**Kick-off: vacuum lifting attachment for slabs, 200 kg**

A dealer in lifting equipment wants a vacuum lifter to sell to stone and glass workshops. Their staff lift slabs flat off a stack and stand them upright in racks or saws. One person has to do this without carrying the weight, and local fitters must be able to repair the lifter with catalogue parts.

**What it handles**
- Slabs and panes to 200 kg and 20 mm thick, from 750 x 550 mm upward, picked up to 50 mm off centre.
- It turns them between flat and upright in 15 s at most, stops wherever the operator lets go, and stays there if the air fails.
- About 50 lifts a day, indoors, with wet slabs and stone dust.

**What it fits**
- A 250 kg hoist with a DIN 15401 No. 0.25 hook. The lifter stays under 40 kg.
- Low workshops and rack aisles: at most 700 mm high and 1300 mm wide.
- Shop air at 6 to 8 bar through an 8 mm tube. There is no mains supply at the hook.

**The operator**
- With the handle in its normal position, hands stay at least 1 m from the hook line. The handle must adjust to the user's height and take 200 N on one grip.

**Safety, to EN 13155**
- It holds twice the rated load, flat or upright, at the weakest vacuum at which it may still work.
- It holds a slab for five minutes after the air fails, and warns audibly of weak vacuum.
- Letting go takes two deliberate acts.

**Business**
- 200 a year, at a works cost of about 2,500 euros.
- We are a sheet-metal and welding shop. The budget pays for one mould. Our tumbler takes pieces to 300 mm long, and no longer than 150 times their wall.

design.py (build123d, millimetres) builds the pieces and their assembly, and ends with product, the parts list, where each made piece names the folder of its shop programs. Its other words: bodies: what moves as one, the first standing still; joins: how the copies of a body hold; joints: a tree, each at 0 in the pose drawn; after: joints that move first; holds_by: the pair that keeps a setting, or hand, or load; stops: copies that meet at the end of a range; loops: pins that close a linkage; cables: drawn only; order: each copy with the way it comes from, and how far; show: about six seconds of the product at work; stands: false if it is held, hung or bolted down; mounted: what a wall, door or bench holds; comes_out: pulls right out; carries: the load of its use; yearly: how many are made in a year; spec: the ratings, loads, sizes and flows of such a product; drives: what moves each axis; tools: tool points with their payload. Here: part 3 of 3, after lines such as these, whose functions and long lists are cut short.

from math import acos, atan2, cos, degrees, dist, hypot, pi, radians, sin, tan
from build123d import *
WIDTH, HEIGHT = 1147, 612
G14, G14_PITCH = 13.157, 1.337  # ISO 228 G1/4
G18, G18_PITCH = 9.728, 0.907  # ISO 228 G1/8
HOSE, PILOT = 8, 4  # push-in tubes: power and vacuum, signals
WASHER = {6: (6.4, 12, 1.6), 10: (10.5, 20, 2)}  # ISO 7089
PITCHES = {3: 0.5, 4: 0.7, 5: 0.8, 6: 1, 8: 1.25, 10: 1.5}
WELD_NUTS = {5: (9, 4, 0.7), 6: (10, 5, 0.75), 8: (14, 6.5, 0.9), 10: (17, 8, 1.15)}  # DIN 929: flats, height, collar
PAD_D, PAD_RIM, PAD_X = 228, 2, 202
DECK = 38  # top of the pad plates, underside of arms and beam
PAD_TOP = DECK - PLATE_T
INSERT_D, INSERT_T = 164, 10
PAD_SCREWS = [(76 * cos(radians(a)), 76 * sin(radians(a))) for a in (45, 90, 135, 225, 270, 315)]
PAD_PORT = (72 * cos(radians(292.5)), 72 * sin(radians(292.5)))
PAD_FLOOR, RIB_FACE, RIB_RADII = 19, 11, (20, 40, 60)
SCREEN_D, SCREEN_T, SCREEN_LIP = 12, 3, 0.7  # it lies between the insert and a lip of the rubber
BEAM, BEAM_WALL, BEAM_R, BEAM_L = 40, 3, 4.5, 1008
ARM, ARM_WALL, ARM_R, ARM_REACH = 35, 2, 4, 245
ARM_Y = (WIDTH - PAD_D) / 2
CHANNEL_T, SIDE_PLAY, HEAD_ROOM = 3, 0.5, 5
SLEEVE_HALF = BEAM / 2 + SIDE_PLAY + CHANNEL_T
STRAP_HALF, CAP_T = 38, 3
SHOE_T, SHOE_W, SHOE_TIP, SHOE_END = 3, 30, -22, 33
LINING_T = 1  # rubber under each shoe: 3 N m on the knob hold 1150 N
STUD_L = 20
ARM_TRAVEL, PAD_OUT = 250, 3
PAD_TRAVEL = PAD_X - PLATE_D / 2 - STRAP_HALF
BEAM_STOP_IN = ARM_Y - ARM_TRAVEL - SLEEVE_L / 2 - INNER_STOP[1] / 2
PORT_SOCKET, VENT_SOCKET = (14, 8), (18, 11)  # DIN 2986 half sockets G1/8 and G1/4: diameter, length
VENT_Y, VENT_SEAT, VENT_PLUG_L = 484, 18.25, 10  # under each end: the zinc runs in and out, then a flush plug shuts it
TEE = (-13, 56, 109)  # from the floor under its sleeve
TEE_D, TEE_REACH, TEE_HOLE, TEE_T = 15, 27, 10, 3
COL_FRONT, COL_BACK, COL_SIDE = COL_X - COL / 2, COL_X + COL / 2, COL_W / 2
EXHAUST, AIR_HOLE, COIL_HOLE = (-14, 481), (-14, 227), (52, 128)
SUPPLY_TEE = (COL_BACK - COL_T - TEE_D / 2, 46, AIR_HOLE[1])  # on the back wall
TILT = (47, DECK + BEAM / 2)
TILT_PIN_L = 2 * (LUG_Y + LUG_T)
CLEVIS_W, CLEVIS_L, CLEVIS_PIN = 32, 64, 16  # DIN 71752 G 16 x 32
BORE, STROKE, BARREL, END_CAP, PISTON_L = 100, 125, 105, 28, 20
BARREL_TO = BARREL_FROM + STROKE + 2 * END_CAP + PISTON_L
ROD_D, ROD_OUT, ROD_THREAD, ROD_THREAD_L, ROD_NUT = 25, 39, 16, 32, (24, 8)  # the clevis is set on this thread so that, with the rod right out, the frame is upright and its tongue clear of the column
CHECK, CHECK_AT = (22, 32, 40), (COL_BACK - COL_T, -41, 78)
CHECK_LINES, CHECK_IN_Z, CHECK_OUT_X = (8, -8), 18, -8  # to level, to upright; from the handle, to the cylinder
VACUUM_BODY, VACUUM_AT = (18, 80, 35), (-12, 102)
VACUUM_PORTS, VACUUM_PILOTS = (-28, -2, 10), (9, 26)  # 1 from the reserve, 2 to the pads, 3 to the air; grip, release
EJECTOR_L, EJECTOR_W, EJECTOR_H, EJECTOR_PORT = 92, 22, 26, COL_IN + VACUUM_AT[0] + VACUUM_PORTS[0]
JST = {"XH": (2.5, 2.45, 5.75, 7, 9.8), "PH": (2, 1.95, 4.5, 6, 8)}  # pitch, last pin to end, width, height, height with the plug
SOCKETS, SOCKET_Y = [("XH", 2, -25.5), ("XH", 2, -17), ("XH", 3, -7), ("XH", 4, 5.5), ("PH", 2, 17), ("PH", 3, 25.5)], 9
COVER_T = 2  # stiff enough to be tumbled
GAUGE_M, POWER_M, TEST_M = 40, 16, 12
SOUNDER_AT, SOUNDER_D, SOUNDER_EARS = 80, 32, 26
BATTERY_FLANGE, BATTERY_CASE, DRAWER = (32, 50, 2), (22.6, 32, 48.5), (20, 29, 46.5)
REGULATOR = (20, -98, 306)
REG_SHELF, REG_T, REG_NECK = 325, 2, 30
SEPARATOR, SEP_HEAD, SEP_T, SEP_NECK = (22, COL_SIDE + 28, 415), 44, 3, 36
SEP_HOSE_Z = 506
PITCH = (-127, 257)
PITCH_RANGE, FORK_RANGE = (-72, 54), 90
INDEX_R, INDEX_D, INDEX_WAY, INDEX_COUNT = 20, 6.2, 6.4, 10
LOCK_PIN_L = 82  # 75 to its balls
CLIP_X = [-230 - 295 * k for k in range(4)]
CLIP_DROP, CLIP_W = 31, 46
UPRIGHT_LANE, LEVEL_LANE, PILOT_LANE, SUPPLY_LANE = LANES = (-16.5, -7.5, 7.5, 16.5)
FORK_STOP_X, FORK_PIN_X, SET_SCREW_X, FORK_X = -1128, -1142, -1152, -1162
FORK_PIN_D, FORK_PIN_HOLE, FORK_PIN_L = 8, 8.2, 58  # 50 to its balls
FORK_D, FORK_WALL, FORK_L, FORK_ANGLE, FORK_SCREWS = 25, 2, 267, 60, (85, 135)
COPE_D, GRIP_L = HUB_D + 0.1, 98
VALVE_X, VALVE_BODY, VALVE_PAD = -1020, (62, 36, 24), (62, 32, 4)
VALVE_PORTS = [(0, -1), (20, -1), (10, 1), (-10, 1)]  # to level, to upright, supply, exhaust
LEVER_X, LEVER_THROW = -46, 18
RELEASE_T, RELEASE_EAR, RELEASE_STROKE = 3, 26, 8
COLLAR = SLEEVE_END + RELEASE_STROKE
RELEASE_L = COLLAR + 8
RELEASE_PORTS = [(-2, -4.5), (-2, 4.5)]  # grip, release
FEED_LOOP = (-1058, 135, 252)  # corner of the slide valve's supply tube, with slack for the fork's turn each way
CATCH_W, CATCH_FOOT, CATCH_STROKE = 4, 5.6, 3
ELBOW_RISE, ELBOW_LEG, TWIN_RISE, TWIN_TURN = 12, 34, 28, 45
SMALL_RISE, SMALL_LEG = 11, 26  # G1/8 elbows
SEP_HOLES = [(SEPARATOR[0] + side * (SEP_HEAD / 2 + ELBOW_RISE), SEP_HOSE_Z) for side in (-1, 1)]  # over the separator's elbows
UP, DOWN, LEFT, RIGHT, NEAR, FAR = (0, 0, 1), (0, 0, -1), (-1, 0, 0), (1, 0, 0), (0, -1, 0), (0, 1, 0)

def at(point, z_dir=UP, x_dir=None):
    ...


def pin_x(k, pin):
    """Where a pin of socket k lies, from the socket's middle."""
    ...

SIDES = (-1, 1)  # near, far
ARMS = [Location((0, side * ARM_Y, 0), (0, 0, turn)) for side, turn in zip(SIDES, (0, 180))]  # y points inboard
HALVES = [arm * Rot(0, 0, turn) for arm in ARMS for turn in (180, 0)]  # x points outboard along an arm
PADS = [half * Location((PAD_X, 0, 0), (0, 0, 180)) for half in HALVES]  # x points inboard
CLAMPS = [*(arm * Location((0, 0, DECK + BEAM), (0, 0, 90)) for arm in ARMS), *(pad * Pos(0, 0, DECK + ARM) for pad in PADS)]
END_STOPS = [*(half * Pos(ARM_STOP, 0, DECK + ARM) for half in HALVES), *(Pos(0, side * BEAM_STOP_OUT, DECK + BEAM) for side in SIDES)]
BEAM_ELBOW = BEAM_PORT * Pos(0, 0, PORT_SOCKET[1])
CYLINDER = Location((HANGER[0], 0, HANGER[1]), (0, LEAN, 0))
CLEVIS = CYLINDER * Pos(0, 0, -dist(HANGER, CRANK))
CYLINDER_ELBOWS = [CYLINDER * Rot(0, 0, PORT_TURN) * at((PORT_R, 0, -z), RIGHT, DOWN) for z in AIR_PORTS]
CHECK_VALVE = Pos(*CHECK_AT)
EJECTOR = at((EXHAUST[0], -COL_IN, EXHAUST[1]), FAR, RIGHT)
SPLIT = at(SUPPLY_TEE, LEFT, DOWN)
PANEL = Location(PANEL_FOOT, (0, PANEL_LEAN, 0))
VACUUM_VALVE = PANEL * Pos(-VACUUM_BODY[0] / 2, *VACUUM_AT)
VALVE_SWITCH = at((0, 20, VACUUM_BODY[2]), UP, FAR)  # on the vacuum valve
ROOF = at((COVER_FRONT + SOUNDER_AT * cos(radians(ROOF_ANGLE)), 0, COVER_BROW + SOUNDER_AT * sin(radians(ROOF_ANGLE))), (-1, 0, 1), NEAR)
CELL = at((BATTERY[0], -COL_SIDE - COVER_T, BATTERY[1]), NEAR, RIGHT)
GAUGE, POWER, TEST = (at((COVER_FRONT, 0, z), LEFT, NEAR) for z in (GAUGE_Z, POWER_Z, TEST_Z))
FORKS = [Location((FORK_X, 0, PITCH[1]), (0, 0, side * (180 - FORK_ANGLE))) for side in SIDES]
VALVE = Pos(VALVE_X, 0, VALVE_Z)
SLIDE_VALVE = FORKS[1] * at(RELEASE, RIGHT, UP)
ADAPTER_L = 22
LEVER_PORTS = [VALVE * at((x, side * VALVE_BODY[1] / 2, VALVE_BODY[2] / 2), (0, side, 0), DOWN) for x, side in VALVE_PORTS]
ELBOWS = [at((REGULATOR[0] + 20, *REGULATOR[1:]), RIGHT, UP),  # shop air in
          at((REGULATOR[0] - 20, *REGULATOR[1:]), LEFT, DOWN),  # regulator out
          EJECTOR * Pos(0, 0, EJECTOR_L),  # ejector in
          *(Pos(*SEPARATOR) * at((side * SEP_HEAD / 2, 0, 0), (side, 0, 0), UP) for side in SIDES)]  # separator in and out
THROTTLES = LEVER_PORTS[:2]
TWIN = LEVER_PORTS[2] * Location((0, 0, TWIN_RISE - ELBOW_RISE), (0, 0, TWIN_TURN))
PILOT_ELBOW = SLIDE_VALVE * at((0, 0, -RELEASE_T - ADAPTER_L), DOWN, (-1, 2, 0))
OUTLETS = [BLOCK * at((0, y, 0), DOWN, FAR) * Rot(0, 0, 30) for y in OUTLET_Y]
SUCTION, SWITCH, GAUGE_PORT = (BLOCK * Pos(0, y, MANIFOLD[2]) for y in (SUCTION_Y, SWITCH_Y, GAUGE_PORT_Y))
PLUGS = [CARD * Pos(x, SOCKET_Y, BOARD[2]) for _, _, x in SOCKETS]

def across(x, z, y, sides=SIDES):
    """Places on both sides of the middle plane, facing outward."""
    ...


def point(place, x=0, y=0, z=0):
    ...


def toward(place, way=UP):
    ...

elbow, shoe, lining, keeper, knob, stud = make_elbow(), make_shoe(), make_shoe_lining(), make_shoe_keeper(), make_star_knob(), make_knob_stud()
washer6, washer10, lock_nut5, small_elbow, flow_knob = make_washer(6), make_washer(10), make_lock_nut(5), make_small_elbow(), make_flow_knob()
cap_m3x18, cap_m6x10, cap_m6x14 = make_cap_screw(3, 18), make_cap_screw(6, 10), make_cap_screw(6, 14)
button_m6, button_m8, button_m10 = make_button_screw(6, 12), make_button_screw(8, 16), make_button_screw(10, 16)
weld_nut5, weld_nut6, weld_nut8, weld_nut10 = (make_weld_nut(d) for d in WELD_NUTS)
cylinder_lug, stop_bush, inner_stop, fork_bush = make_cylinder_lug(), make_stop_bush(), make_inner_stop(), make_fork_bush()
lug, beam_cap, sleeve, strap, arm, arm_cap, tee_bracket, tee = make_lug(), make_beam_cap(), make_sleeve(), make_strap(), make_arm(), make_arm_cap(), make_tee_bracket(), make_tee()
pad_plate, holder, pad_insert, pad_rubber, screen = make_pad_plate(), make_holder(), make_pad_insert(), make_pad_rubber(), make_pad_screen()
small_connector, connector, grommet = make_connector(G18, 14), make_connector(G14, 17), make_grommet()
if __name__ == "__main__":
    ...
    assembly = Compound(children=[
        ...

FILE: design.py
        *[place * washer10 for place in across(*TILT, TILT_PIN_L / 2)],  # Tilt washer
        *[place * button_m10 for place in across(*TILT, TILT_PIN_L / 2 + WASHER[10][2])],  # Tilt screw
        *[place * Pos(0, 0, WASHER[6][2]) * cap_m6x10 for place in END_STOPS[4:]],  # Beam stop
        *[Pos(0, side * BEAM_STOP_IN, DECK) * inner_stop for side in SIDES],  # Inner stop
        *[place * Location((0, 0, DECK), (0, 0, 90)) * sleeve for place in ARMS],  # Sleeve
        *[place * Pos(0, 0, DECK) * strap for place in ARMS],  # Strap
        *[place * tee_bracket for place in ARMS],  # Tee bracket
        *[place * Pos(*TEE) * tee for place in ARMS],  # Tee
        *[place * Pos(TEE[0] + side * TEE_HOLE, TEE[1] + TEE_HOLE, TEE[2] + TEE_D / 2) * cap_m3x18 for place in ARMS for side in SIDES],  # Tee screw
        *[half * Pos(SLEEVE_HALF, 0, DECK + ARM / 2) * arm for half in HALVES],  # Arm
        *[half * at((ARM_REACH - CAP_T, 0, DECK + ARM / 2), RIGHT, UP) * arm_cap for half in HALVES],  # Arm cap
        *[place * Pos(0, 0, WASHER[6][2]) * cap_m6x10 for place in END_STOPS[:4]],  # Arm stop
        *[place * washer6 for place in END_STOPS],  # Stop washer
        *[place * at((0, 0, -ARM_WALL), DOWN) * weld_nut6 for place in END_STOPS[:4]],  # Stop nut
        *[place * stop_bush for place in END_STOPS[4:]],  # Stop bush
        *[place * Pos(0, 0, HEAD_ROOM + CHANNEL_T) * weld_nut10 for place in CLAMPS],  # Weld nut
        *[place * lining for place in CLAMPS],  # Shoe lining
        *[place * Pos(0, 0, LINING_T) * shoe for place in CLAMPS],  # Shoe
        *[place * Pos(0, 0, LINING_T) * keeper for place in CLAMPS],  # Shoe keeper
        *[place * Pos(0, 0, LINING_T + SHOE_T + STUD_L) * stud for place in CLAMPS],  # Knob stud
        *[place * Pos(0, 0, LINING_T + SHOE_T + STUD_L) * knob for place in CLAMPS],  # Star knob
        *[pad * Pos(0, 0, DECK) * holder for pad in PADS],  # Holder
        *[pad * Pos(0, 0, PAD_TOP) * pad_plate for pad in PADS],  # Pad plate
        *[pad * Pos(0, 0, PAD_TOP - INSERT_T) * pad_insert for pad in PADS],  # Pad insert
        *[pad * pad_rubber for pad in PADS],  # Pad rubber
        *[pad * Pos(*PAD_PORT, PAD_TOP - INSERT_T - SCREEN_T) * screen for pad in PADS],  # Pad screen
        *[pad * Pos(*PAD_PORT, PAD_TOP) * small_connector for pad in PADS],  # Pad connector
        *[pad * Pos(x, y, DECK) * washer6 for pad in PADS for x, y in PAD_SCREWS],  # Pad washer
        *[pad * Pos(x, y, DECK + WASHER[6][2]) * cap_m6x14 for pad in PADS for x, y in PAD_SCREWS],  # Pad screw
    ])


# ---------------------------------------------------------------- product

BLUE, RED, ZINC = "#2b4fa8 paint", "#e02424 paint", "zinc steel"
BLACK, GREY, RED_HOSE = "black plastic", "#b9bbbd plastic", "#f0431f plastic"
S235, S355, DC01, ALUMINIUM = "mild steel S235", "structural steel S355", "steel DC01", "aluminium 6061-T6"
FOLDED_S355 = "S355MC, EN 10149-2"
MADE = [(S235, BLUE, ["Column", "Eye", "Pivot tube", "Handle tube", "Handle plug", "Valve pad", "Hub", "Fork arm", "Fork bush", "Tray", "Pad plate"]),
        (S235, ZINC, ["Panel", "Regulator bracket", "End washer", "Beam cap", "Stop bush", "Inner stop", "Lug", "Tongue", "Strap", "Tee bracket", "Arm", "Arm cap"]),
        (S355, BLUE, ["Top plate", "Cylinder lug", "Knuckle", "Valve plate", "Holder"]),
        (S355, RED, ["Near cheek", "Far cheek", "Stop bar"]),
        (S355, ZINC, ["Beam", "Index disc", "Sleeve", "Shoe"]),
        (DC01, RED, ["Cover"]), (DC01, ZINC, ["Shoe keeper"]),
        ("steel C45", ZINC, ["Tilt pin", "Pitch pin"]),
        (ALUMINIUM, "aluminium", ["Manifold", "Pad insert"]),
        ("rubber NBR", "#c6c6c4 rubber", ["Pad rubber"]), ("rubber NBR", "black rubber", ["Shoe lining"]), ("FR4", "green plastic", ["Alarm board"])]
FASTENERS = {"ISO4762 M3x18": ["Tee screw", "Supply screw"], "ISO4762 M4x6": ["Fork stop"], "ISO4762 M4x25": ["Vacuum valve screw", "Check valve screw"],
             "ISO4762 M4x28": ["Valve screw"], "ISO4762 M4x35": ["Manifold screw"],
             "ISO4762 M6x10": ["Beam stop", "Arm stop"], "ISO4762 M6x14": ["Pad screw"], "ISO7380 M3x6": ["Sounder screw", "Holder screw", "Board screw"],
             "ISO7380 M5x10": ["Bracket screw", "Separator screw"], "ISO7380 M5x35": ["Fork screw"],
             "ISO7380 M6x12": ["Cover screw"], "ISO7380 M8x16": ["End screw", "Cheek screw"],
             "ISO7380 M10x16": ["Tilt screw"], "ISO10642 M3x8": ["Panel screw"], "ISO7040 M5": ["Fork nut"], "ISO4035 M16x1.5": ["Rod nut"],
             "ISO7089 M6": ["Cover washer", "Pad washer", "Stop washer"], "ISO7089 M10": ["Tilt washer"], "DIN6799 12": ["Pin clip"],
             "STANDOFF M3x8": ["Standoff"], "CLINCH M3": ["Panel nut", "Holder nut"], "CLINCH M4": ["Clinch nut"], "TAPPING 4.8x25": ["Clip screw"],
             "ISO4026 M6x10": ["Hub screw"]}


def thread(male, d, pitch, start, way, length):
    start = Vector(0, 0, start) if isinstance(start, (int, float)) else Vector(start)
    return {"male": male, "d": d, "pitch": pitch, "from": start, "to": start + Vector(way) * length}


def unit(name, material, finish, grams, *threads, **more):
    return {"bought": name, "material": material, "finish": finish, "grams": grams, **({"threads": list(threads)} if threads else {}), **more}


def stud14(length):
    return thread(True, G14, G14_PITCH, 0, DOWN, length)


def stud18(length):
    return thread(True, G18, G18_PITCH, 0, DOWN, length)


def port14(mouth, way, length=10):
    return thread(False, G14, G14_PITCH, mouth, way, length)


AIR_CYLINDER = "round air cylinder 100x125, double acting, with an end lock at each end, long rod and rear eye"
FILTER_REGULATOR = "filter regulator G1/4, 0.5 to 9 bar, with gauge"
LEVER_VALVE = "4/3 hand lever valve G1/4, exhaust centre, spring centred"
FLOW_CONTROL = "one-way flow control G1/4 - 8, meter-in, with knob and sealing ring"
HAND_SLIDE_VALVE = "5/3 hand slide valve G1/4 - 4, exhaust centre, spring centred, with safety catch"
VACUUM_EJECTOR = "vacuum ejector with built-in suction filter and non-return valve, nozzle 1.5, -88 kPa at 6 bar"
WATER_SEPARATOR = "vacuum water separator G1/4, with filter element, bracket and sprung drain cock that turns only while pressed in"
PANEL_GAUGE = "panel vacuum gauge 40, 0 to -1 bar, push-in 4"
ALARM = "piezo sounder 9 V 0.2 W, working from 5 V up, with red lamp and M3 brass inserts"
BATTERY_BOX = "panel battery holder for a 9 V block, with snap-in drawer"
PANEL_LAMP = "panel lamp M16, with red LED 2 V 1 mA"
STAR_KNOB = f"star knob 45 with stud M10x{STUD_L} and dog point"
CONNECTORS = [("Socket", "Plug")] * 2 + [(f"{lead} socket", f"{lead} plug") for lead in ("Button", "Lamp", "Battery", "Sounder")]
UNITS = {
    "Tilt bush": unit("flanged plain bush 16x20x20, flange 24x2, sintered bronze", "sintered bronze", "bronze", 17),
    "Pitch bush": unit("flanged wrapped bush ISO 3547 15x17x12, PTFE lined", "phosphor bronze", "bronze", 6),
    "Crank bush": unit("flanged wrapped bush ISO 3547 16x18x12, PTFE lined", "phosphor bronze", "bronze", 6.5),
    "Cylinder": unit(AIR_CYLINDER, "aluminium 6063-T6", "aluminium", 1950,
                     *(thread(False, G18, G18_PITCH, point(place), toward(place, DOWN), 8) for place in (CYLINDER.inverse() * elbow for elbow in CYLINDER_ELBOWS))),
    "Piston rod": unit(AIR_CYLINDER, "stainless steel 420", "stainless steel", 1250, thread(True, ROD_THREAD, 1.5, -BARREL_TO - ROD_OUT, DOWN, ROD_THREAD_L)),
    "Clevis": unit("rod clevis DIN 71752 G 16x32, M16x1.5", "free-cutting steel 11SMnPb30", "blackened steel", 280, thread(False, ROD_THREAD, 1.5, CLEVIS_L, DOWN, CLEVIS_L - CLEVIS_W)),
    "Clevis pin": unit("headed pin 16 with clip groove, grip 32", "steel C45", "blackened steel", 62),
    "Cylinder pin": unit("headed pin 16 with clip groove, grip 63", "steel C45", "blackened steel", 110),
    "Pitch screw": unit("flanged button head screw ISO 7380-2 M8x12", "bolt steel 23MnB4", ZINC, 9.5, thread(True, 8, PITCHES[8], 0, DOWN, 12)),
    "Dowel": unit("hardened dowel pin ISO 8734 8x16", "bearing steel 100Cr6", "steel", 6.3),
    "Fork pin": unit("ball-lock pin 8x50 with button head, 63 kN in double shear", "stainless steel 420", "stainless steel", 32),
    "Lock pin": unit("ball-lock pin 6x75 with knob, 35 kN in double shear", "stainless steel 420", BLACK, 24),
    # Weld nuts are bought bare and take their weldment's coat, blue on the holders
    **{name: unit(f"hexagon weld nut DIN 929 M{d}", S235, finish, grams, thread(False, d, PITCHES[d], WELD_NUTS[d][1], DOWN, sum(WELD_NUTS[d][1:])))
       for name, d, finish, grams in (("Weld nut", 10, ZINC, 10), ("Cheek nut", 8, BLUE, 5.5), ("Hub nut", 6, BLUE, 2.4), ("Cover nut", 6, BLUE, 2.4),
                                      ("Stop nut", 6, ZINC, 2.4), ("Bracket nut", 5, BLUE, 1.6), ("Separator nut", 5, BLUE, 1.6))},
    "Port socket": unit("weld-on half socket DIN 2986 G1/8", S235, ZINC, 5, thread(False, G18, G18_PITCH, PORT_SOCKET[1], DOWN, PORT_SOCKET[1])),
    "Vent socket": unit("weld-on half socket DIN 2986 G1/4", S235, ZINC, 10, port14(VENT_SOCKET[1], DOWN, VENT_SOCKET[1])),
    "Vent plug": unit("headless hexagon socket pipe plug G1/4, parallel thread, with sealant", "free-cutting steel 11SMnPb30", ZINC, 8, stud14(VENT_PLUG_L)),
    "Star knob": unit(STAR_KNOB, "PA6-GF30", "#e5202a plastic", 28),
    "Knob stud": unit(STAR_KNOB, "bolt steel 23MnB4", ZINC, 12, thread(True, 10, 1.5, 0, DOWN, STUD_L)),
    "Grip": unit("push-on handle grip for 25 tube", "rubber", "black rubber", 32),
    "Grommet": unit("grommet 8x11x3", "rubber", "black rubber", 1),
    "Hose clip": unit("hose clip 4x8", "PA6", GREY, 11),
    "Pad screen": unit("port screen 12x3, brass mesh", "brass C260", "brass", 1),
    "Elbow": unit("push-in banjo elbow G1/4 - 8, with sealing ring", "brass CW617N", GREY, 32, stud14(8)),
    "Pilot elbow": unit("push-in banjo elbow G1/4 - 4, with sealing ring", "brass CW617N", GREY, 28, stud14(8)),
    "Twin elbow": unit("double push-in banjo G1/4 - 8 and 4, with sealing rings", "brass CW617N", GREY, 48, stud14(8)),

    **{name: unit("push-in banjo elbow G1/8 - 8, with sealing ring", "brass CW617N", GREY, 18, stud18(6)) for name in ("Beam elbow", "Cylinder elbow")},
    "Flow control": unit(FLOW_CONTROL, "brass CW617N", GREY, 32, stud14(8)),
    "Flow knob": unit(FLOW_CONTROL, "brass CW617N", "brass", 12),
    "Check valve": unit("double pilot-operated check valve, push-in 8, with manual bleed", ALUMINIUM, "aluminium", 85),
    "Exhaust throttle": unit("exhaust flow control G1/4, with sintered silencer", "brass CW617N", "brass", 18, stud14(8)),
    **{name: unit("push-in connector G1/4 - 8, with sealing ring", "brass CW617N", "nickel", 17, stud14(7)) for name in ("Outlet connector", "Suction connector")},
    "Gauge connector": unit("push-in connector G1/8 - 4, with sealing ring", "brass CW617N", "nickel", 12, stud18(7)),
    "Pad connector": unit("push-in connector G1/8 - 8, with sealing ring", "brass CW617N", "nickel", 13, stud18(7)),
    "Port plug": unit("blanking plug G1/8, with sealing ring", "brass CW617N", "nickel", 10, stud18(6)),
    "Adapter": unit("hexagon socket G1/4", "brass CW617N", "brass", 21, port14(0, UP, ADAPTER_L)),
    **{name: unit("push-in union tee 8", "PBT-GF30", GREY, 14) for name in ("Tee", "Supply tee")},
    "Regulator": unit(FILTER_REGULATOR, "aluminium A380", "black paint", 210, port14((-20, 0, 0), RIGHT), port14((20, 0, 0), LEFT),
                      thread(True, REG_NECK, 1.5, REG_SHELF - REGULATOR[2], UP, 12), thread(False, 31, 1.5, -25, UP, 7)),
    "Regulator bowl": unit(FILTER_REGULATOR, "PC", "clear", 14, thread(True, 31, 1.5, -25, UP, 7), thread(False, 6, 0.75, -80, UP, 5)),
    "Regulator drain": unit(FILTER_REGULATOR, "brass CW617N", "nickel", 6, thread(True, 6, 0.75, -80, UP, 5)),
    "Regulator dial": unit(FILTER_REGULATOR, "aluminium 5052-H32", "white paint", 4),
    "Regulator nut": unit("panel nut M30x1.5", "acetal (POM)", "#e5202a plastic", 5, thread(False, REG_NECK, 1.5, 0, UP, 9)),
    "Ejector": unit(VACUUM_EJECTOR, ALUMINIUM, "aluminium", 120, port14(0, UP, 11), port14(EJECTOR_L, DOWN, 11), thread(False, 16, 1, (0, -EJECTOR_H / 2, EJECTOR_PORT), FAR, 5)),
    "Ejector filter": unit(VACUUM_EJECTOR, "PC", "clear", 6, thread(True, 16, 1, 0, DOWN, 5)),
    "Silencer": unit("through-flow silencer G1/4", ALUMINIUM, "aluminium", 24, stud14(12)),
    "Vacuum valve": unit("3/2 vacuum valve, bistable, with two air pilots, push-in 8, with position switch 24 V 1 A, gold contacts", ALUMINIUM, "aluminium", 120),
    "Separator": unit(WATER_SEPARATOR, "aluminium A380", "black paint", 170, *(port14((side * SEP_HEAD / 2, 0, 0), (-side, 0, 0)) for side in SIDES), thread(False, SEP_NECK, 1.5, -20, UP, 8)),
    "Separator bowl": unit(WATER_SEPARATOR, "PC", "clear", 33, thread(True, SEP_NECK, 1.5, -20, UP, 8), thread(False, 8, 1, -98, UP, 5)),
    "Separator drain": unit(WATER_SEPARATOR, "brass CW617N", "nickel", 14, thread(True, 8, 1, -98, UP, 5)),
    "Vacuum switch": unit("vacuum switch G1/8, 24 V 1 A, gold contacts, closed when deeper than -65 kPa", "brass CW617N", "brass", 55, stud18(7)),
    "Vacuum gauge": unit(PANEL_GAUGE, "ABS", "#45484a plastic", 70, thread(True, GAUGE_M, 1.5, 0, DOWN, 24)),
    "Vacuum dial": unit(PANEL_GAUGE, "aluminium 5052-H32", "#d5d6d6 paint", 4),
    "Gauge nut": unit("panel nut M40x1.5", "acetal (POM)", BLACK, 4, thread(False, GAUGE_M, 1.5, 0, UP, 5)),
    "Lever valve": unit(LEVER_VALVE, ALUMINIUM, "aluminium", 125, *(port14((x, side * VALVE_BODY[1] / 2, VALVE_BODY[2] / 2), (0, -side, 0)) for x, side in VALVE_PORTS)),
    "Lever valve head": unit(LEVER_VALVE, "PA6-GF30", BLACK, 30),
    "Lever valve cap": unit(LEVER_VALVE, "PA6-GF30", BLACK, 12),
    "Lever": unit(LEVER_VALVE, "PA6-GF30", BLACK, 28),
    "Release valve": unit(HAND_SLIDE_VALVE, "brass CW617N", "nickel", 70, stud14(11)),
    "Release sleeve": unit(HAND_SLIDE_VALVE, ALUMINIUM, "#35bcd8 paint", 22),
    "Release catch": unit(HAND_SLIDE_VALVE, "brass CW617N", "nickel", 0.6),
    "Lamp holder": unit(PANEL_LAMP, "PA6", BLACK, 9, thread(True, POWER_M, 1, 0, DOWN, 22)),
    "Power lamp": unit(PANEL_LAMP, "PC", "#e5202a plastic", 0.4),
    "Lamp nut": unit("panel nut M16x1", "brass C360", "nickel", 3, thread(False, POWER_M, 1, 0, UP, 3)),
    "Test button": unit("push button switch M12, 24 V 1 A, normally closed", "PA6", "#35bcd8 plastic", 5, thread(True, TEST_M, 0.75, 0, DOWN, 16)),
    "Button nut": unit("panel nut M12x0.75", "brass C360", "nickel", 1.4, thread(False, TEST_M, 0.75, 0, UP, 3)),
    "Sounder": unit(ALARM, "ABS", "white plastic", 14, *(thread(False, 3, 0.5, (side * SOUNDER_EARS, 0, 0), DOWN, 5) for side in SIDES)),
    "Sounder lamp": unit(ALARM, "PC", "#e5202a plastic", 1),
    "Battery holder": unit(BATTERY_BOX, "ABS", BLACK, 12),
    "Battery drawer": unit(BATTERY_BOX, "ABS", "#2e2e2e plastic", 7),
    "Battery": unit("alkaline battery 6LR61 9 V", "steel DC01", "#303030 paint", 46),
    **{name: unit(f"JST {series} {half}, {poles} poles", "PA6", "white plastic", round({"XH": 0.15, "PH": 0.1}[series] * poles, 2))
       for names, (series, poles, _) in zip(CONNECTORS, SOCKETS) for name, half in zip(names, ("socket", "plug"))}}


def copies(name, first, last=None):
    """Name-1 to Name-first, or Name-first to Name-last."""
    return [f"{name}-{k}" for k in (range(first, last + 1) if last else range(1, first + 1))]


def each(k, *names):
    return [f"{name}-{k}" for name in names]


ARM_NAMES = ["near arm", "far arm"]
PAD_NAMES = ["near front pad", "near rear pad", "far rear pad", "far front pad"]
CLAMPED = ARM_NAMES + PAD_NAMES
SOCKET_COPIES, PLUG_COPIES = (copies(names[0], 2) + each(1, *names[2:]) for names in zip(*CONNECTORS))


def run(*corners, radius=3 * HOSE + 1):
    """Straight runs between (body, point) corners, joined by bends."""
    spots = [Vector(spot) for _, spot in corners]
    ways = [(b - a).normalized() for a, b in zip(spots, spots[1:])]
    through = [[corners[0][0], spots[0], ways[0]]]
    for (body, _), spot, u, v in zip(corners[1:], spots[1:], ways, ways[1:]):
        back = radius * tan(radians(u.get_angle(v) / 2))
        crown = [[body, spot + (v - u).normalized() * (hypot(back, radius) - radius), (u + v).normalized()]] if back > 1.1 * radius else []
        through += [[body, spot - u * back, u], *crown, [body, spot + v * back, v]] if back > 0.1 else [[body, spot, u]]
    return through + [[corners[-1][0], spots[-1], ways[-1]]]


def coil(place, spine, leave, arrive, radius, turns, bodies):
    """A heat-set coil round a spine; each body takes an equal share of its length."""
    spine = Edge.make_spline([point(place, *p) for p in spine], tangents=[point(place, *way) - place.position for way in (leave, arrive)])
    count, side, spots = 8 * turns, Vector(UP), []
    for k in range(count + 1):
        way = spine % (k / count)
        side = (side - way * side.dot(way)).normalized()
        swell = sin(pi / 2 * min(1, k / 5, (count - k) / 5))
        spots.append(spine @ (k / count) + (side * cos(k * pi / 4) + way.cross(side) * sin(k * pi / 4)) * radius * swell)
    return [[bodies[k * len(bodies) // count], spots[k], (spots[k + 1] - spots[k - 1]).normalized()] for k in range(2, count - 1)]


def hose(*parts):
    return {"d": HOSE, "finish": RED_HOSE, "through": [spot for part in parts for spot in part]}


def signal(*corners):
    """A thin tube."""
    return {"d": PILOT, "finish": RED_HOSE, "through": run(*corners, radius=3 * PILOT + 1)}


def mouth(elbow, beyond=-10):
    """A point on the axis of an elbow's leg, by its distance beyond the mouth."""
    return point(elbow, ELBOW_LEG + beyond, 0, ELBOW_RISE)


def small_mouth(elbow, beyond=-10):
    return point(elbow, SMALL_LEG + beyond, 0, SMALL_RISE)


def on(body, *spots):
    return [(body, spot) for spot in spots]


LANE_Z = PITCH[1] - CLIP_DROP


def under_handle(y, *loop, z=LANE_Z):
    """Nothing grips a tube before the first clip: its loop under the cylinder gives 30 mm and takes 40 as the handle pitches."""
    return [*on("column", *loop, (PITCH[0] + 33 + (z - LANE_Z) / 2, y, z)), *on("handle", (PITCH[0] - 20, y, z), (CLIP_X[0] + 15, y, z), (CLIP_X[2] - 40, y, z))]


def to_lever(elbow, y, x):
    """From its lane, which it leaves at x, up into an elbow of the lever valve."""
    return on("handle", (x, y, LANE_Z), (mouth(elbow).X, mouth(elbow).Y, LANE_Z), mouth(elbow))


def tilt_hoses(k):
    """From a flow control to the check valve, and from there to the cylinder: 0 draws the frame level, 1 pushes it upright."""
    y, elbow, lane = CHECK_LINES[k], CYLINDER_ELBOWS[k], (LEVEL_LANE, UPRIGHT_LANE)[k]
    inlet, outlet = point(CHECK_VALVE, 9 - CHECK[0], y, CHECK_IN_Z), point(CHECK_VALVE, CHECK_OUT_X, y, CHECK[2] - 9)
    loop = [inlet, (22, inlet.Y, inlet.Z), (22, inlet.Y, 192), (-38, inlet.Y + 8, 166)]
    down = [(64, -51, 300)] if k else [(40, -36, 178)]
    return [hose(run(*under_handle(lane, *loop), *to_lever(THROTTLES[k], lane, (-962, -942)[k]))),
            hose(run(*on("cylinder", small_mouth(elbow), small_mouth(elbow, 14)), *on("column", *down, outlet + (0, 0, 38), outlet)))]


def pilot_tube(k):
    """From the vacuum valve to the slide valve: 0 grips, 1 releases. Both share a lane, and slide in its clips as the fork turns."""
    side, (x, y), z = SIDES[k], RELEASE_PORTS[1 - k], VACUUM_PILOTS[k]
    gap, lane_z = 2.5 * side, LANE_Z + 2 * side
    port = [point(VACUUM_VALVE, 0, VACUUM_BODY[1] / 2 - 9, z), point(VACUUM_VALVE, 0, VACUUM_BODY[1] / 2 + 18 + gap, z)]
    loop = [point(PANEL, 7, 47 + gap, 80), (-52, 49 + gap, 330), (-52, 49 + gap, 206), (10, 46 + gap, 206), (10, 42 + gap, 177), (-38, 36 + gap, 176 + gap)]
    arm = [(-38, y, -25), (-30, y, RELEASE_L + 14), (x, y, RELEASE_L + 14), (x, y, RELEASE_L - 9)]
    return signal(*under_handle(PILOT_LANE, *port, *loop, z=lane_z), ("handle", (CLIP_X[3] - 19, PILOT_LANE, lane_z)), *on("fork", *(point(SLIDE_VALVE, *spot) for spot in arm)))


def over_valve(port, z):
    """Where the axis of one of the vacuum valve's upper ports reaches the height z."""
    top = point(VACUUM_VALVE, 0, VACUUM_PORTS[port], VACUUM_BODY[2])
    return top + toward(PANEL) * (z - top.Z) / toward(PANEL).Z


def to_separator(k, y):
    """From y, out through a grommet and down into the separator's inlet (0) or outlet (1)."""
    x, z = SEP_HOLES[k]
    return (x, y, z), (x, SEPARATOR[1], z), mouth(ELBOWS[3 + k])


def main_hose(k):
    side, arm, (x, z), lane = SIDES[k], ARMS[k], COIL_HOLE, 26
    down = [(-72, 28, 240), (-30, lane, 207), (x, lane, 190)] if side > 0 else [(-79, 13, 262), (-72, 15, 224), (-40, lane, 192), (8, lane, z)]  # the near hose crosses behind the clevis
    start = run(*on("column", point(OUTLETS[k], z=5), point(OUTLETS[k], z=22), *down, (x, lane, z), (x, side * (COL_SIDE + 8), z)))
    spine = [(x, side * (COL_SIDE + 14), z), (x + 16, side * 115, z - 4), (38, side * 200, z + 11), (16, side * 285, z + 6), (-side * TEE[0], side * (ARM_Y - TEE[1] - TEE_REACH - 12), TEE[2] + 4)]
    end = run(*on(ARM_NAMES[k], point(arm, TEE[0], TEE[1] + TEE_REACH + 2, TEE[2]), point(arm, TEE[0], TEE[1] + TEE_REACH - 10, TEE[2])))
    return hose(start, coil(Location(), spine, (0, side, 0), (0, side, -0.2), 25, 14, ["column", "frame", "frame", "frame", ARM_NAMES[k]]), end)


def pad_hose(k):
    arm, outer, (x, y, z) = ARMS[k // 2], k % 2 == 0, TEE
    way, port = (-1 if outer else 1), (PAD_X - PAD_PORT[0], PAD_PORT[1])
    tip = x + way * TEE_REACH
    spine = ([(tip - 10, y, z), (-85, 50, 106), (-126, 20, 110), (-158, -26, 110), (-port[0], port[1], 58)] if outer else
             [(tip + 6, y, z), (55, 60, 110), (105, 66, 110), (148, 70, 90), (port[0], -port[1], 58)])
    start = run(*on(ARM_NAMES[k // 2], point(arm, tip - way * 10, y, z), point(arm, tip + way * 2, y, z)))
    end = run(*on(PAD_NAMES[k], point(PADS[k], *PAD_PORT, PAD_TOP + 18), point(PADS[k], *PAD_PORT, PAD_TOP + 5)))
    return hose(start, coil(arm, spine, (way, 0, 0), (way * 0.15, 0, -1), 18, 13 if outer else 11, [ARM_NAMES[k // 2], PAD_NAMES[k]]), end)


def service_loop(k, x):
    """Slack below plug k, so that the cover comes off far enough to reach it."""
    z = PLUGS[k].position.Z
    return [(x, 22, z - 12), (x, 22, z - 70), (x + 6, 35, z - 70), (x + 6, 35, z)]


def leads(k, place, z, way, *corners, pins=(1, 2)):
    """A red and a black lead from a part's terminals to two pins of plug k."""
    pair, crimp = [], JST[SOCKETS[k][0]][4] - 0.8
    for pole, pin, colour in zip((-1, 1), pins, ("red", "black")):
        plug = PLUGS[k] * Pos(pin_x(k, pin), 0, 0)
        between = [Vector(corner) + Vector(0, -pole, pole) * 1.2 for corner in corners]
        spots = [point(place, 3 * pole, 0, z + 5 * way), point(place, 3 * pole, 0, z + 13 * way), *between, point(plug, z=18), point(plug, z=crimp)]
        pair.append({"d": 1.3, "finish": f"{colour} plastic", "through": run(*on("column", *spots), radius=4)})
    return pair


def put(names, way, travel):
    return {"put": [names] if isinstance(names, str) else list(names), "from": way, "travel": travel}


def group(name, *steps):
    first, *rest = steps
    return {"group": name, "steps": [{"put": [first]}, *rest]}


def both_sides(name, count, travel, outward=1):
    """Odd copies from the near side, even ones from the far side."""
    return [put(copies(name, count)[k::2], (0, side * outward, 0), travel) for k, side in enumerate(SIDES)]


def weld_in(nut, off, out):
    """A weld nut comes in along a wall, and its collar goes into its hole."""
    return {"put": [nut], "path": [Vector(off) * 2, Vector(out) * 30]}


def screw_in(name, place):
    return put(name, toward(place), 12)


def fit_elbow(k):
    return screw_in(f"Elbow-{k}", ELBOWS[k - 1])


def clamp_steps(k):
    """The shoe goes in along the tube, once its channel is on; the knob's stud then holds it captive."""
    n, inboard = k + 1, toward(CLAMPS[k], RIGHT)
    return [group(f"shoe {n}", f"Shoe-{n}", put(f"Shoe keeper-{n}", inboard, 10), put(f"Shoe lining-{n}", DOWN, 10)), put(f"@shoe {n}", inboard, 60),
            put(each(n, "Knob stud", "Star knob"), UP, 30)]


def pad_steps(k):
    n, screws = k + 1, (6 * k + 1, 6 * k + 6)
    return [group(f"cup {n}", f"Pad insert-{n}", put(f"Pad rubber-{n}", DOWN, 30), put(f"Pad screen-{n}", DOWN, 25)),
            group(f"pad {n}", f"Pad plate-{n}", put(f"Holder-{n}", UP, 20), put(f"Weld nut-{n + 2}", UP, 20), put(f"@cup {n}", DOWN, 20),
                  put(copies("Pad washer", *screws), UP, 10), put(copies("Pad screw", *screws), UP, 20), put(f"Pad connector-{n}", UP, 20))]


def arm_steps(k):
    n, ends = k + 1, (2 * k, 2 * k + 1)
    outward = [toward(HALVES[end], RIGHT) for end in ends]
    return [step for end in ends for step in pad_steps(end)] + [group(
        f"cross arm {n}", f"Strap-{n}", put(f"Sleeve-{n}", UP, 20), put(f"Weld nut-{n}", UP, 20), put(f"Tee bracket-{n}", toward(ARMS[k], FAR), 20),
        *(step for end, way in zip(ends, outward) for step in (put(f"Arm-{end + 1}", way, 30), weld_in(f"Stop nut-{end + 1}", DOWN, way), put(f"Arm cap-{end + 1}", way, 30))),
        *(put(f"@pad {end + 1}", way, 170) for end, way in zip(ends, outward)), *(put(copies(name, 2 * n - 1, 2 * n), UP, 15) for name in ("Stop washer", "Arm stop")),
        *(step for end in ends for step in clamp_steps(end + 2)), put(f"Tee-{n}", UP, 20), put(copies("Tee screw", 2 * n - 1, 2 * n), UP, 25))]


BEAM_STOPS = [("Beam stop", "Sleeve", 0), ("Inner stop", "Strap", ARM_TRAVEL)]
SLIDES = [*((name, "frame", arm, FAR, 0, ARM_TRAVEL) for name, arm in zip(ARM_NAMES, ARMS)),
          *((name, ARM_NAMES[k // 2], PADS[k], RIGHT, -PAD_OUT, PAD_TRAVEL) for k, name in enumerate(PAD_NAMES))]
LOCK_PIN_OUT = LOCK_PIN_L + 2
FORK_PIN_OUT, DRAWER_OUT = FORK_PIN_L + 2, DRAWER[2] + 6
COLUMN_NUTS = [*copies("Cheek nut", 6), *copies("Cover nut", 6), *copies("Bracket nut", 2), *copies("Separator nut", 2)]

product = {
    "name": "Vacuum lifter, four pads, 200 kg",
    "yearly": 200,
    "pieces": {**{name: {"folder": name.lower().replace(" ", "_"), "material": material, "finish": finish} for material, finish, names in MADE for name in names},
               **{name: {"bought": size, "finish": ZINC} for size, names in FASTENERS.items() for name in names}, **UNITS},
    "bodies": {
        "column": ["Column-1"],
        "cylinder": ["Cylinder-1", *copies("Cylinder elbow", 2)],
        "rod": each(1, "Piston rod", "Rod nut", "Clevis", "Clevis pin", "Pin clip"),
        "frame": [*each(1, "Beam", "Tongue", "Crank bush", "Tilt pin", "Port socket", "Beam elbow"), *copies("Stop washer", 5, 6),
                  *(c for name in ("Beam cap", "Lug", "Tilt washer", "Tilt screw", "Beam stop", "Stop bush", "Inner stop", "Vent socket", "Vent plug") for c in copies(name, 2))],
        **{name: [*each(k, "Sleeve", "Strap", "Tee bracket", "Tee", "Weld nut", "Shoe", "Shoe lining", "Shoe keeper"),
                  *(c for n in (2 * k - 1, 2 * k) for c in each(n, "Arm", "Arm cap", "Stop nut", "Stop washer", "Arm stop", "Tee screw"))] for k, name in enumerate(ARM_NAMES, 1)},
        **{name: [*each(k, "Pad plate", "Holder", "Pad insert", "Pad rubber", "Pad screen", "Pad connector"), *each(k + 2, "Weld nut", "Shoe", "Shoe lining", "Shoe keeper"),
                  *copies("Pad washer", 6 * k - 5, 6 * k), *copies("Pad screw", 6 * k - 5, 6 * k)] for k, name in enumerate(PAD_NAMES, 1)},
        **{f"{name} knob": each(k, "Knob stud", "Star knob") for k, name in enumerate(CLAMPED, 1)},
        "lock pin": ["Lock pin-1"],
        "handle": [*each(1, "Knuckle", "Handle tube", "Handle plug", "Valve pad", "Fork stop", "Lever valve", "Lever valve head", "Lever valve cap", "Twin elbow", "Exhaust throttle", "End washer", "End screw"),
                   *(c for name in ("Pitch bush", "Index disc", "Valve screw", "Flow control", "Flow knob") for c in copies(name, 2)),
                   *(c for name in ("Dowel", "Hose clip", "Clip screw") for c in copies(name, 4))],
        "fork": [*each(1, "Hub", "Hub nut", "Tray", "Valve plate", "Release valve", "Adapter", "Pilot elbow"), *copies("Fork arm", 2), *copies("Grip", 2),
                 *(c for name in ("Fork bush", "Fork screw", "Fork nut") for c in copies(name, 4))],
        "fork pin": ["Fork pin-1"],
        "hub screw": ["Hub screw-1"],
        "lever": ["Lever-1"],
        "release sleeve": ["Release sleeve-1"],
        "release catch": ["Release catch-1"],
        "drawer": ["Battery drawer-1", "Battery-1"]},
    "joins": [
        # MAG fillet and butt welds; those of the beam are continuous and airtight; weld nuts are tacked
        *([a, b, "weld"] for a, b in [
            ("Eye-1", "Top plate-1"), ("Top plate-1", "Column-1"), ("Pivot tube-1", "Column-1"), *((c, "Top plate-1") for c in copies("Cylinder lug", 2)),
            *((c, "Column-1") for c in COLUMN_NUTS), ("Hub nut-1", "Hub-1"), *((f"Stop nut-{k}", f"Arm-{k}") for k in range(1, 5)),
            ("Stop bar-1", "Near cheek-1"), ("Stop bar-1", "Far cheek-1"),
            *((c, "Handle tube-1") for c in each(1, "Knuckle", "Handle plug", "Valve pad")), *((c, "Hub-1") for c in copies("Fork arm", 2)),
            *((f"Fork bush-{k}", f"Fork arm-{(k + 1) // 2}") for k in range(1, 5)), *((f"Shoe keeper-{k}", f"Shoe-{k}") for k in range(1, 7)),
            *((c, "Beam-1") for c in ["Tongue-1", "Port socket-1", *(c for name in ("Lug", "Beam cap", "Inner stop", "Stop bush", "Vent socket") for c in copies(name, 2))]),
            *((c, f"Sleeve-{k}") for k in (1, 2) for c in [*each(k, "Strap", "Tee bracket", "Weld nut"), *copies("Arm", 2 * k - 1, 2 * k)]),
            *((f"Arm cap-{k}", f"Arm-{k}") for k in range(1, 5)), *((c, f"Holder-{k}") for k in range(1, 5) for c in (f"Pad plate-{k}", f"Weld nut-{k + 2}"))]),
        # Thread locker where a joint turns. The other screws in tapped holes have it too, and the manifold's plug and the release valve's stud have sealant
        *([c, f"{axis} pin-1", "glue"] for axis in ("Tilt", "Pitch") for c in copies(f"{axis} screw", 2)), ["End screw-1", "Handle plug-1", "glue"],
        *([f"Shoe lining-{k}", f"Shoe-{k}", "glue"] for k in range(1, 7)),
        *([c, "Pivot tube-1", "press"] for c in copies("Tilt bush", 2)), ["Crank bush-1", "Tongue-1", "press"],
        *([c, "Knuckle-1", "press"] for c in copies("Pitch bush", 2) + copies("Dowel", 4)),
        *([f"Dowel-{k + 1}", f"Index disc-{k % 2 + 1}", "press"] for k in range(4)),
        *([c, "Panel-1", "press"] for c in copies("Panel nut", 4) + copies("Clinch nut", 4)),
        *([c, "Cover-1", "press"] for c in copies("Holder nut", 4)), *([c, "Alarm board-1", "press"] for c in copies("Standoff", 4)),
        ["Pin clip-1", "Clevis pin-1", "snap"], ["Pin clip-2", "Cylinder pin-1", "snap"], ["Battery-1", "Battery drawer-1", "rests"],
        *([c, "Column-1", "snap"] for c in copies("Grommet", 5)),
        *([f"Grip-{k}", f"Fork arm-{k}", "press"] for k in (1, 2)),
        *([f"Pad rubber-{k}", f"Pad insert-{k}", "overmould"] for k in range(1, 5)),
        *([f"Pad screen-{k}", f"Pad rubber-{k}", "snap"] for k in range(1, 5)),
        ["Regulator dial-1", "Regulator-1", "press"], ["Vacuum dial-1", "Vacuum gauge-1", "press"],  # both dials come built into their gauges
        ["Power lamp-1", "Lamp holder-1", "glue"],  # the panel lamp comes with its cap bonded on
        *([c, "Alarm board-1", "solder"] for c in SOCKET_COPIES),
        *([*pair, "press"] for pair in zip(PLUG_COPIES, SOCKET_COPIES))],  # held by the socket's friction lock
    "joints": [
        {"name": "tilt", "type": "hinge", "on": "column", "moves": "frame", "at": (TILT[0], 0, TILT[1]), "axis": NEAR, "range": [0, 90]},  # the cylinder's caps end it
        {"name": "cylinder swing", "type": "hinge", "on": "column", "moves": "cylinder", "at": CYLINDER.position, "axis": FAR},
        {"name": "piston", "type": "slide", "on": "cylinder", "moves": "rod", "at": CLEVIS.position, "axis": toward(CYLINDER, DOWN), "range": [0, STROKE]},
        *({"name": f"{name} knob", "type": "screw", "on": name, "moves": f"{name} knob", "at": place.position, "axis": UP, "pitch": 1.5, "range": [0, 10 * 360], "comes_out": True}
          for name, place in zip(CLAMPED, CLAMPS)),
        *({"name": name, "type": "slide", "on": carrier, "moves": name, "at": point(place, z=TILT[1]), "axis": toward(place, way), "range": [low, high],
           "after": {f"{name} knob": 360}, "holds_by": [f"Knob stud-{k}", f"Shoe-{k}"]} for k, (name, carrier, place, way, low, high) in enumerate(SLIDES, 1)),
        {"name": "lock pin", "type": "slide", "on": "column", "moves": "lock pin", "at": (PITCH[0], 0, PITCH[1] + INDEX_R), "axis": NEAR, "range": [0, LOCK_PIN_OUT], "comes_out": True},
        {"name": "handle pitch", "type": "hinge", "on": "column", "moves": "handle", "at": (PITCH[0], 0, PITCH[1]), "axis": FAR, "range": PITCH_RANGE,
         "after": {"lock pin": LOCK_PIN_OUT}, "holds_by": ["Lock pin-1", "Index disc-1"]},
        {"name": "fork turn", "type": "hinge", "on": "handle", "moves": "fork", "at": (FORK_X, 0, PITCH[1]), "axis": RIGHT, "range": [-FORK_RANGE, FORK_RANGE],
         "after": {"fork pin": FORK_PIN_OUT, "hub screw": 360}, "holds_by": ["Fork pin-1", "Handle tube-1"]},
        {"name": "fork pin", "type": "slide", "on": "fork", "moves": "fork pin", "at": (FORK_PIN_X, 0, PITCH[1]), "axis": NEAR, "range": [0, FORK_PIN_OUT], "comes_out": True},
        {"name": "hub screw", "type": "screw", "on": "fork", "moves": "hub screw", "at": (SET_SCREW_X, 0, PITCH[1]), "axis": DOWN, "pitch": PITCHES[6], "range": [0, 9 * 360],
         "comes_out": True},  # it takes up the hub's play
        {"name": "valve lever", "type": "hinge", "on": "handle", "moves": "lever", "at": point(VALVE, LEVER_X, 0, VALVE_BODY[2]), "axis": NEAR, "range": [-LEVER_THROW, LEVER_THROW],
         "holds_by": "hand"},
        {"name": "release catch", "type": "slide", "on": "fork", "moves": "release catch", "at": point(SLIDE_VALVE, z=COLLAR + 4), "axis": DOWN, "range": [0, CATCH_STROKE], "holds_by": "hand"},
        {"name": "release", "type": "slide", "on": "fork", "moves": "release sleeve", "at": SLIDE_VALVE.position, "axis": toward(SLIDE_VALVE), "range": [-RELEASE_STROKE, RELEASE_STROKE],
         "after": {"release catch": CATCH_STROKE}, "holds_by": "hand"},
        {"name": "drawer", "type": "slide", "on": "column", "moves": "drawer", "at": CELL.position, "axis": NEAR, "range": [0, DRAWER_OUT], "comes_out": True,
         "holds_by": ["Battery drawer-1", "Battery holder-1"]}],
    "loops": [{"between": ["rod", "frame"], "at": CLEVIS.position, "axis": NEAR}],
    "stops": [
        *({"joint": "piston", "at": value, "between": ["Piston rod-1", "Cylinder-1"]} for value in (0, STROKE)),
        *({"joint": name, "at": value, "between": each(k, mover, stop)} for k, name in enumerate(ARM_NAMES, 1) for stop, mover, value in BEAM_STOPS),
        *({"joint": name, "at": -PAD_OUT, "between": each(k, "Holder", "Arm stop")} for k, name in enumerate(PAD_NAMES, 1)),
        *({"joint": name, "at": PAD_TRAVEL, "between": [f"Pad plate-{k}", f"Strap-{(k + 1) // 2}"]} for k, name in enumerate(PAD_NAMES, 1)),
        *({"joint": "handle pitch", "at": value, "between": ["Index disc-1", "Stop bar-1"]} for value in PITCH_RANGE),
        *({"joint": "fork turn", "at": side * FORK_RANGE, "between": ["Hub-1", "Fork stop-1"]} for side in SIDES),
        *({"joint": "release", "at": side * RELEASE_STROKE, "between": ["Release sleeve-1", "Release valve-1"]} for side in SIDES),
        *({"joint": "release catch", "at": value, "between": ["Release catch-1", "Release valve-1"]} for value in (0, CATCH_STROKE))],
    # Air: shop air at 6 to 8 bar enters Elbow-1; the regulator's 6 bar go through the supply tee to the ejector and to both valves on the handle.
    # Tilt: lever valve, meter-in flow controls, double check valve, cylinder; the air leaves by the exhaust throttle. All three needles are set on the handle.
    # Let go, the lever centres and vents both tubes, and the check valve holds the frame; so it does if a tube on the handle bursts.
    # Level and upright, an end lock holds the rod with no air at all; it lifts only once the cylinder has taken its load.
    # Vacuum: pads, tees, manifold, water separator, vacuum valve, the beam at -80 kPa, and the ejector with its filter and non-return valve.
    # Grip: push the sleeve. Release: press the catch and pull it. Each sends one pulse to the vacuum valve; the sleeve springs back and vents both pilots,
    # so air that fails or returns shifts nothing. With no air, the separator's drain cock frees a landed slab. No vacuum line crosses the handle's joints.
    # One rail, 9 V from the battery on J5, through the 200 mA resettable fuse F1 and transistor Q2: 2 mA on watch, 35 mA in alarm.
    # The vacuum valve's switch and the test button hold Q2 off while the pads are released, at 10 microamperes; gripping opens that switch and turns the rail on.
    # The lamp on J4 shows that the alarm is on. Below 7 V it goes out, and the alarm sounds. Q1 drives the sounder with its lamp on J6.
    # The alarm is quiet only while the test button on J3 is closed, and with it the vacuum switch on J1 (vacuum good)
    # or the vacuum valve's switch on J2 (released): a broken lead sounds it. Two leads reach each. There is no motor, brake or encoder.
    "cables": [
        # Supply: to the tee, on to the ejector, and to the handle
        hose(run(*on("column", mouth(ELBOWS[1]), (mouth(ELBOWS[1]).X, REGULATOR[1], AIR_HOLE[1]), (AIR_HOLE[0], -COL_SIDE - 6, AIR_HOLE[1]), (AIR_HOLE[0], -30, AIR_HOLE[1]),
                     (SUPPLY_TEE[0], -30, AIR_HOLE[1]), point(SPLIT, y=TEE_REACH - 10)))),
        hose(run(*on("column", point(SPLIT, 10 - TEE_REACH), point(SPLIT, -80), (66, mouth(ELBOWS[2]).Y, EXHAUST[1]), mouth(ELBOWS[2])))),
        hose(run(*on("column", point(SPLIT, TEE_REACH - 10)), *under_handle(SUPPLY_LANE, point(SPLIT, 80), (-38, 46, 164)), *to_lever(LEVER_PORTS[2], SUPPLY_LANE, -950))),
        *tilt_hoses(0), *tilt_hoses(1),
        # Grip and release: to the slide valve with slack for the fork's turn, and from it to the vacuum valve's pilots
        signal(*on("handle", mouth(TWIN), mouth(TWIN, 16), FEED_LOOP), *on("fork", mouth(PILOT_ELBOW, 14), mouth(PILOT_ELBOW))),
        pilot_tube(0), pilot_tube(1),
        # Vacuum: ejector to beam with slack for the tilt, ejector to valve, valve to separator, separator to manifold, manifold to gauge, to the tees and to the pads
        hose(run(*on("column", point(EJECTOR, 4, 0, EJECTOR_PORT), point(EJECTOR, 38, 0, EJECTOR_PORT), (67, -29, EXHAUST[1]), (67, -29, 235), (66, -17, 190), (66, -17, small_mouth(BEAM_ELBOW).Z)),
                 *on("frame", small_mouth(BEAM_ELBOW, 39), small_mouth(BEAM_ELBOW)))),
        hose(run(*on("column", point(EJECTOR, -4, 0, EJECTOR_PORT), over_valve(0, EXHAUST[1]), point(VACUUM_VALVE, 0, VACUUM_PORTS[0], VACUUM_BODY[2] - 10)))),
        hose(run(*on("column", point(VACUUM_VALVE, 0, VACUUM_PORTS[1], VACUUM_BODY[2] - 10), over_valve(1, SEP_HOSE_Z), *to_separator(1, -8)))),
        hose(run(*on("column", point(SUCTION, z=5), point(SUCTION, z=26), point(PANEL, -25, 30, 98), point(PANEL, -25, 30, 199), *to_separator(0, 30)))),
        signal(*on("column", point(GAUGE_PORT, z=5), point(GAUGE_PORT, z=42), (-101, -20, 392), (-101, -18, 324), (-101, -46, 324), point(GAUGE, 46, 0, -34), point(GAUGE, 9, 0, -34))),
        *(main_hose(k) for k in range(2)), *(pad_hose(k) for k in range(4)),
        *leads(0, SWITCH, 28, 1, (-74, 8, 404), (-86, 18, 410), *service_loop(0, -97)),
        *leads(1, VACUUM_VALVE * VALVE_SWITCH, 0, 1, (-84, 6, 466), (-102, 24, 465), *service_loop(1, -102)),
        *leads(2, TEST, -16, -1, (-97, 14, 345), (-97, 14, 400), (-86, 16, 430), pins=(1, 3)),
        *leads(3, POWER, -22, -1, (-88, 10, 396), (-86, 11, PLUGS[3].position.Z + 3), pins=(3, 4)),
        *leads(4, CELL, -BATTERY_CASE[2], -1), *leads(5, ROOF, -12 - COVER_T, -1, (-58, 10, 492), (-79, 13, PLUGS[5].position.Z + 4), pins=(1, 3))],
    # Each weldment is welded up and coated before anything is fitted to it; hoses and leads are run before the cover goes on
    "order": [
        {"put": ["Column-1"]}, *both_sides("Cheek nut", 6, 15, -1), *both_sides("Cover nut", 6, 15, -1), put(copies("Bracket nut", 2), FAR, 15), put(copies("Separator nut", 2), NEAR, 15),
        group("head", "Top plate-1", put("Eye-1", UP, 20), put(copies("Cylinder lug", 2), DOWN, 10)), put("@head", UP, 100), put("Pivot tube-1", NEAR, 135),
        *both_sides("Tilt bush", 2, 25), *both_sides("Grommet", 3, 10), put(copies("Grommet", 4, 5), FAR, 10),
        {"put": ["Supply tee-1"], "path": [[-20, 0, 0], [0, -30, 0], [-110, 0, 0]]}, put(copies("Supply screw", 2), LEFT, 25),
        put("Check valve-1", LEFT, 70), put(copies("Check valve screw", 2), LEFT, 30),
        {"group": "cylinder", "steps": [{"put": ["Cylinder-1", "Piston rod-1"]}, put("Rod nut-1", toward(CYLINDER, DOWN), 30), put("Clevis-1", toward(CYLINDER, DOWN), 25),
                                        *(screw_in(f"Cylinder elbow-{k}", place) for k, place in enumerate(CYLINDER_ELBOWS, 1))]},
        {"put": ["@cylinder"], "path": [[0, 0, -50], [-130, 0, 0]]},  # it goes in low, where its elbows pass between the weld nuts
        put("Cylinder pin-1", FAR, 105), put("Pin clip-2", LEFT, 25),
        {"group": "ejector", "steps": [{"put": ["Ejector-1", "Ejector filter-1"]}, fit_elbow(3)]}, put("@ejector", LEFT, 75), put("Silencer-1", NEAR, 15),
        put(each(1, "Separator", "Separator bowl", "Separator drain"), FAR, 20), put(copies("Separator screw", 2), FAR, 12), fit_elbow(4), fit_elbow(5),
        group("manifold", "Manifold-1", put("Port plug-1", NEAR, 10), put(copies("Outlet connector", 2), toward(PANEL, DOWN), 10),
              *(screw_in(name, SUCTION) for name in each(1, "Suction connector", "Gauge connector", "Vacuum switch"))),
        group("panel", "Panel-1", *both_sides("Panel nut", 4, 10, -1), put(copies("Clinch nut", 4), toward(PANEL, RIGHT), 10),
              put("@manifold", toward(PANEL, LEFT), 30), put("Vacuum valve-1", toward(PANEL, LEFT), 20),
              put(copies("Manifold screw", 2) + copies("Vacuum valve screw", 2), toward(PANEL, LEFT), 40)),
        put("@panel", LEFT, 60), *both_sides("Panel screw", 4, 12),
        group("bracket", "Stop bar-1", put("Near cheek-1", NEAR, 20), put("Far cheek-1", FAR, 20)), put("@bracket", LEFT, 40),
        *both_sides("Cheek screw", 6, 25),
        put("Regulator bracket-1", NEAR, 10), put(copies("Bracket screw", 2), NEAR, 10),
        put(each(1, "Regulator", "Regulator bowl", "Regulator drain", "Regulator dial"), DOWN, 45), put("Regulator nut-1", UP, 40), fit_elbow(1), fit_elbow(2),
        group("beam", "Beam-1", put("Tongue-1", NEAR, 520), put(copies("Lug", 2), (1, 0, 1), 30),
              *({"put": [f"Stop bush-{k}"], "path": [[0, 0, -BEAM_WALL - 1], [0, side * 30, 0]]} for k, side in enumerate(SIDES, 1)),
              *both_sides("Beam cap", 2, 10), put(copies("Inner stop", 2), DOWN, 10), put(copies("Vent socket", 2), DOWN, 15), put("Port socket-1", UP, 10),
              put("Crank bush-1", NEAR, 15), put("Beam elbow-1", UP, 10), put(copies("Vent plug", 2), DOWN, 12)),
        put("@beam", LEFT, 130), put("Tilt pin-1", NEAR, 150), *both_sides("Tilt washer", 2, 10), *both_sides("Tilt screw", 2, 20),
        {"put": ["Clevis pin-1"], "path": [[0, CLEVIS_W + 4.5, 0], [-60, 0, 0]]}, put("Pin clip-1", LEFT, 25),
        *(step for k, side in enumerate(SIDES) for step in [*arm_steps(k), put(f"@cross arm {k + 1}", (0, side, 0), 130), *clamp_steps(k)]),
        put("Stop washer-5", NEAR, 20), put("Stop washer-6", FAR, 20), put(copies("Beam stop", 2), UP, 15),
        group("fork", "Hub-1", put("Hub nut-1", DOWN, 10), *(put(f"Fork arm-{k}", toward(fork, RIGHT), 30) for k, fork in enumerate(FORKS, 1)),
              put(copies("Fork bush", 4), UP, 30), put(["Tray-1", "Valve plate-1"], UP, 20), put(copies("Fork screw", 4), UP, 45), put(copies("Fork nut", 4), DOWN, 12),
              *(put(f"Grip-{k}", toward(fork, RIGHT), 90) for k, fork in enumerate(FORKS, 1)),
              put(each(1, "Release valve", "Release sleeve", "Release catch"), toward(SLIDE_VALVE), 15), put("Adapter-1", toward(SLIDE_VALVE, DOWN), 12), screw_in("Pilot elbow-1", PILOT_ELBOW)),
        group("handle", "Handle tube-1", put("Knuckle-1", RIGHT, 20), put("Handle plug-1", LEFT, 15), put("Valve pad-1", UP, 10),
              *both_sides("Pitch bush", 2, 15), *both_sides("Dowel", 4, 15), *both_sides("Index disc", 2, 10),
              put("Fork stop-1", DOWN, 10), put(copies("Hose clip", 4), DOWN, 10), put(copies("Clip screw", 4), DOWN, 25),
              put(each(1, "Lever valve", "Lever valve head", "Lever valve cap", "Lever"), UP, 20), put(copies("Valve screw", 2), UP, 35),
              *(put(each(k, "Flow control", "Flow knob"), NEAR, 12) for k in (1, 2)), screw_in("Exhaust throttle-1", LEVER_PORTS[3]), screw_in("Twin elbow-1", LEVER_PORTS[2]),
              put("@fork", LEFT, 85), put("End washer-1", LEFT, 10), put("End screw-1", LEFT, 20), put("Fork pin-1", NEAR, FORK_PIN_OUT), put("Hub screw-1", DOWN, 10)),
        put("@handle", LEFT, 80), put("Pitch pin-1", NEAR, 75), *both_sides("Pitch screw", 2, 20), put("Lock pin-1", NEAR, LOCK_PIN_OUT),
        group("board", "Alarm board-1", put(copies("Standoff", 4), FAR, 10), put(SOCKET_COPIES, NEAR, 10)),

        group("cover", "Cover-1", put(copies("Holder nut", 4), FAR, 10), put("@board", NEAR, 20), put(copies("Board screw", 4), FAR, 10), put(PLUG_COPIES, NEAR, 12),
              put(["Vacuum gauge-1", "Vacuum dial-1"], LEFT, 55), put(["Lamp holder-1", "Power lamp-1"], LEFT, 35), put("Test button-1", LEFT, 35),
              put(each(1, "Gauge nut", "Lamp nut", "Button nut"), RIGHT, 50), put(["Sounder-1", "Sounder lamp-1"], toward(ROOF, DOWN), 20), put(copies("Sounder screw", 2), toward(ROOF), 10),
              put("Battery holder-1", NEAR, 60), put(copies("Holder screw", 4), NEAR, 12),
              group("cell", "Battery drawer-1", put("Battery-1", UP, 30)), put("@cell", NEAR, DRAWER_OUT)),
        put("@cover", LEFT, 110), *both_sides("Cover washer", 6, 10), *both_sides("Cover screw", 6, 12)],
    "show": [
        {"move": {f"{name} knob": 360 for name in CLAMPED}, "seconds": 0.3},
        {"move": {**dict.fromkeys(ARM_NAMES, 60), **dict.fromkeys(PAD_NAMES, 40)}, "seconds": 0.6},
        {"move": dict.fromkeys(CLAMPED, 0), "seconds": 0.5},
        {"move": {**{f"{name} knob": 0 for name in CLAMPED}, "release": -RELEASE_STROKE}, "seconds": 0.3},
        {"move": {"release": 0, "valve lever": LEVER_THROW}, "seconds": 0.2},
        {"move": {"tilt": 90}, "seconds": 1.3},
        {"move": {"valve lever": 0, "lock pin": LOCK_PIN_OUT, "fork pin": FORK_PIN_OUT, "hub screw": 360}, "seconds": 0.3},
        {"move": {"handle pitch": 18, "fork turn": FORK_RANGE}, "seconds": 0.6},
        {"move": {"handle pitch": 0, "fork turn": 0}, "seconds": 0.6},
        {"move": {"valve lever": -LEVER_THROW, "lock pin": 0, "fork pin": 0, "hub screw": 0}, "seconds": 0.3},
        {"move": {"tilt": 0}, "seconds": 1.2},
        {"move": {"valve lever": 0, "release catch": CATCH_STROKE}, "seconds": 0.2},
        {"move": {"release": RELEASE_STROKE}, "seconds": 0.2},
        {"move": {"release": 0}, "seconds": 0.1},
        {"move": {"release catch": 0}, "seconds": 0.1}],
    # 4420 N at 6 bar on the crank's least arm, 58 mm; rated is that less a tenth for the seals, and bears a slab 65 mm off centre.
    # The needles are set for a stroke of 11 s; the speed is its peak under load. The other axes are set by hand.
    "drives": [{"joint": "tilt", "by": ["Cylinder-1", "Piston rod-1"], "rated": 232, "peak": 258, "speed": 16}],
    "tools": [{"on": f"Pad rubber-{k}", "at": pad.position, "payload_kg": 50} for k, pad in enumerate(PADS, 1)],
    "carries": [{"on": copies("Pad insert", 4), "newtons": 1962}],
    "stands": False,
    "mounted": ["Eye-1"],  # the eye swings on the hoist's hook; off the hook the lifter stands on its pads
    # Figures under 1 bar are vacuum, that much below the air outside
    "spec": {"size": [1626, WIDTH, HEIGHT], "grams": 29900, "volts": 9,
             "loads": [{"in": "Beam-1", "bar": 0.9},
                       *({"on": "Fork arm-1", "newtons": 200, "way": way, "at": point(FORKS[0], FORK_L - GRIP_L / 2)} for way in (DOWN, FAR))],
             "work": [{"drive": "piston", "by": "fluid", "out": "tilt", "travel": 90, "newtons": 134000, "rated": 4420}],
             "flows": [{"of": "air", "bar": bar, "in": inlet, "out": outlet, "bore": bore} for bar, bore, inlet, outlet in (
                 (6, 5, mouth(ELBOWS[0], -18), mouth(ELBOWS[1], -18)),  # regulator
                 (6, 3, mouth(ELBOWS[2], -18), (EXHAUST[0], -COL_SIDE - 27, EXHAUST[1])),  # ejector and silencer
                 (6, 5, mouth(LEVER_PORTS[2], -18), mouth(THROTTLES[1], -18)),  # lever valve
                 (6, 5, point(CHECK_VALVE, 12 - CHECK[0], CHECK_LINES[0], CHECK_IN_Z), point(CHECK_VALVE, CHECK_OUT_X, CHECK_LINES[0], CHECK[2] - 12)),  # check valve
                 (0.8, 5, mouth(ELBOWS[3], -18), mouth(ELBOWS[4], -18)),  # separator
                 (0.8, 5, point(OUTLETS[0], z=1), point(SUCTION, z=1)),  # manifold
                 (0.8, 3, point(PADS[0], *PAD_PORT, PAD_FLOOR), point(PADS[0], *PAD_PORT, PAD_TOP + 1)))]}}  # pad
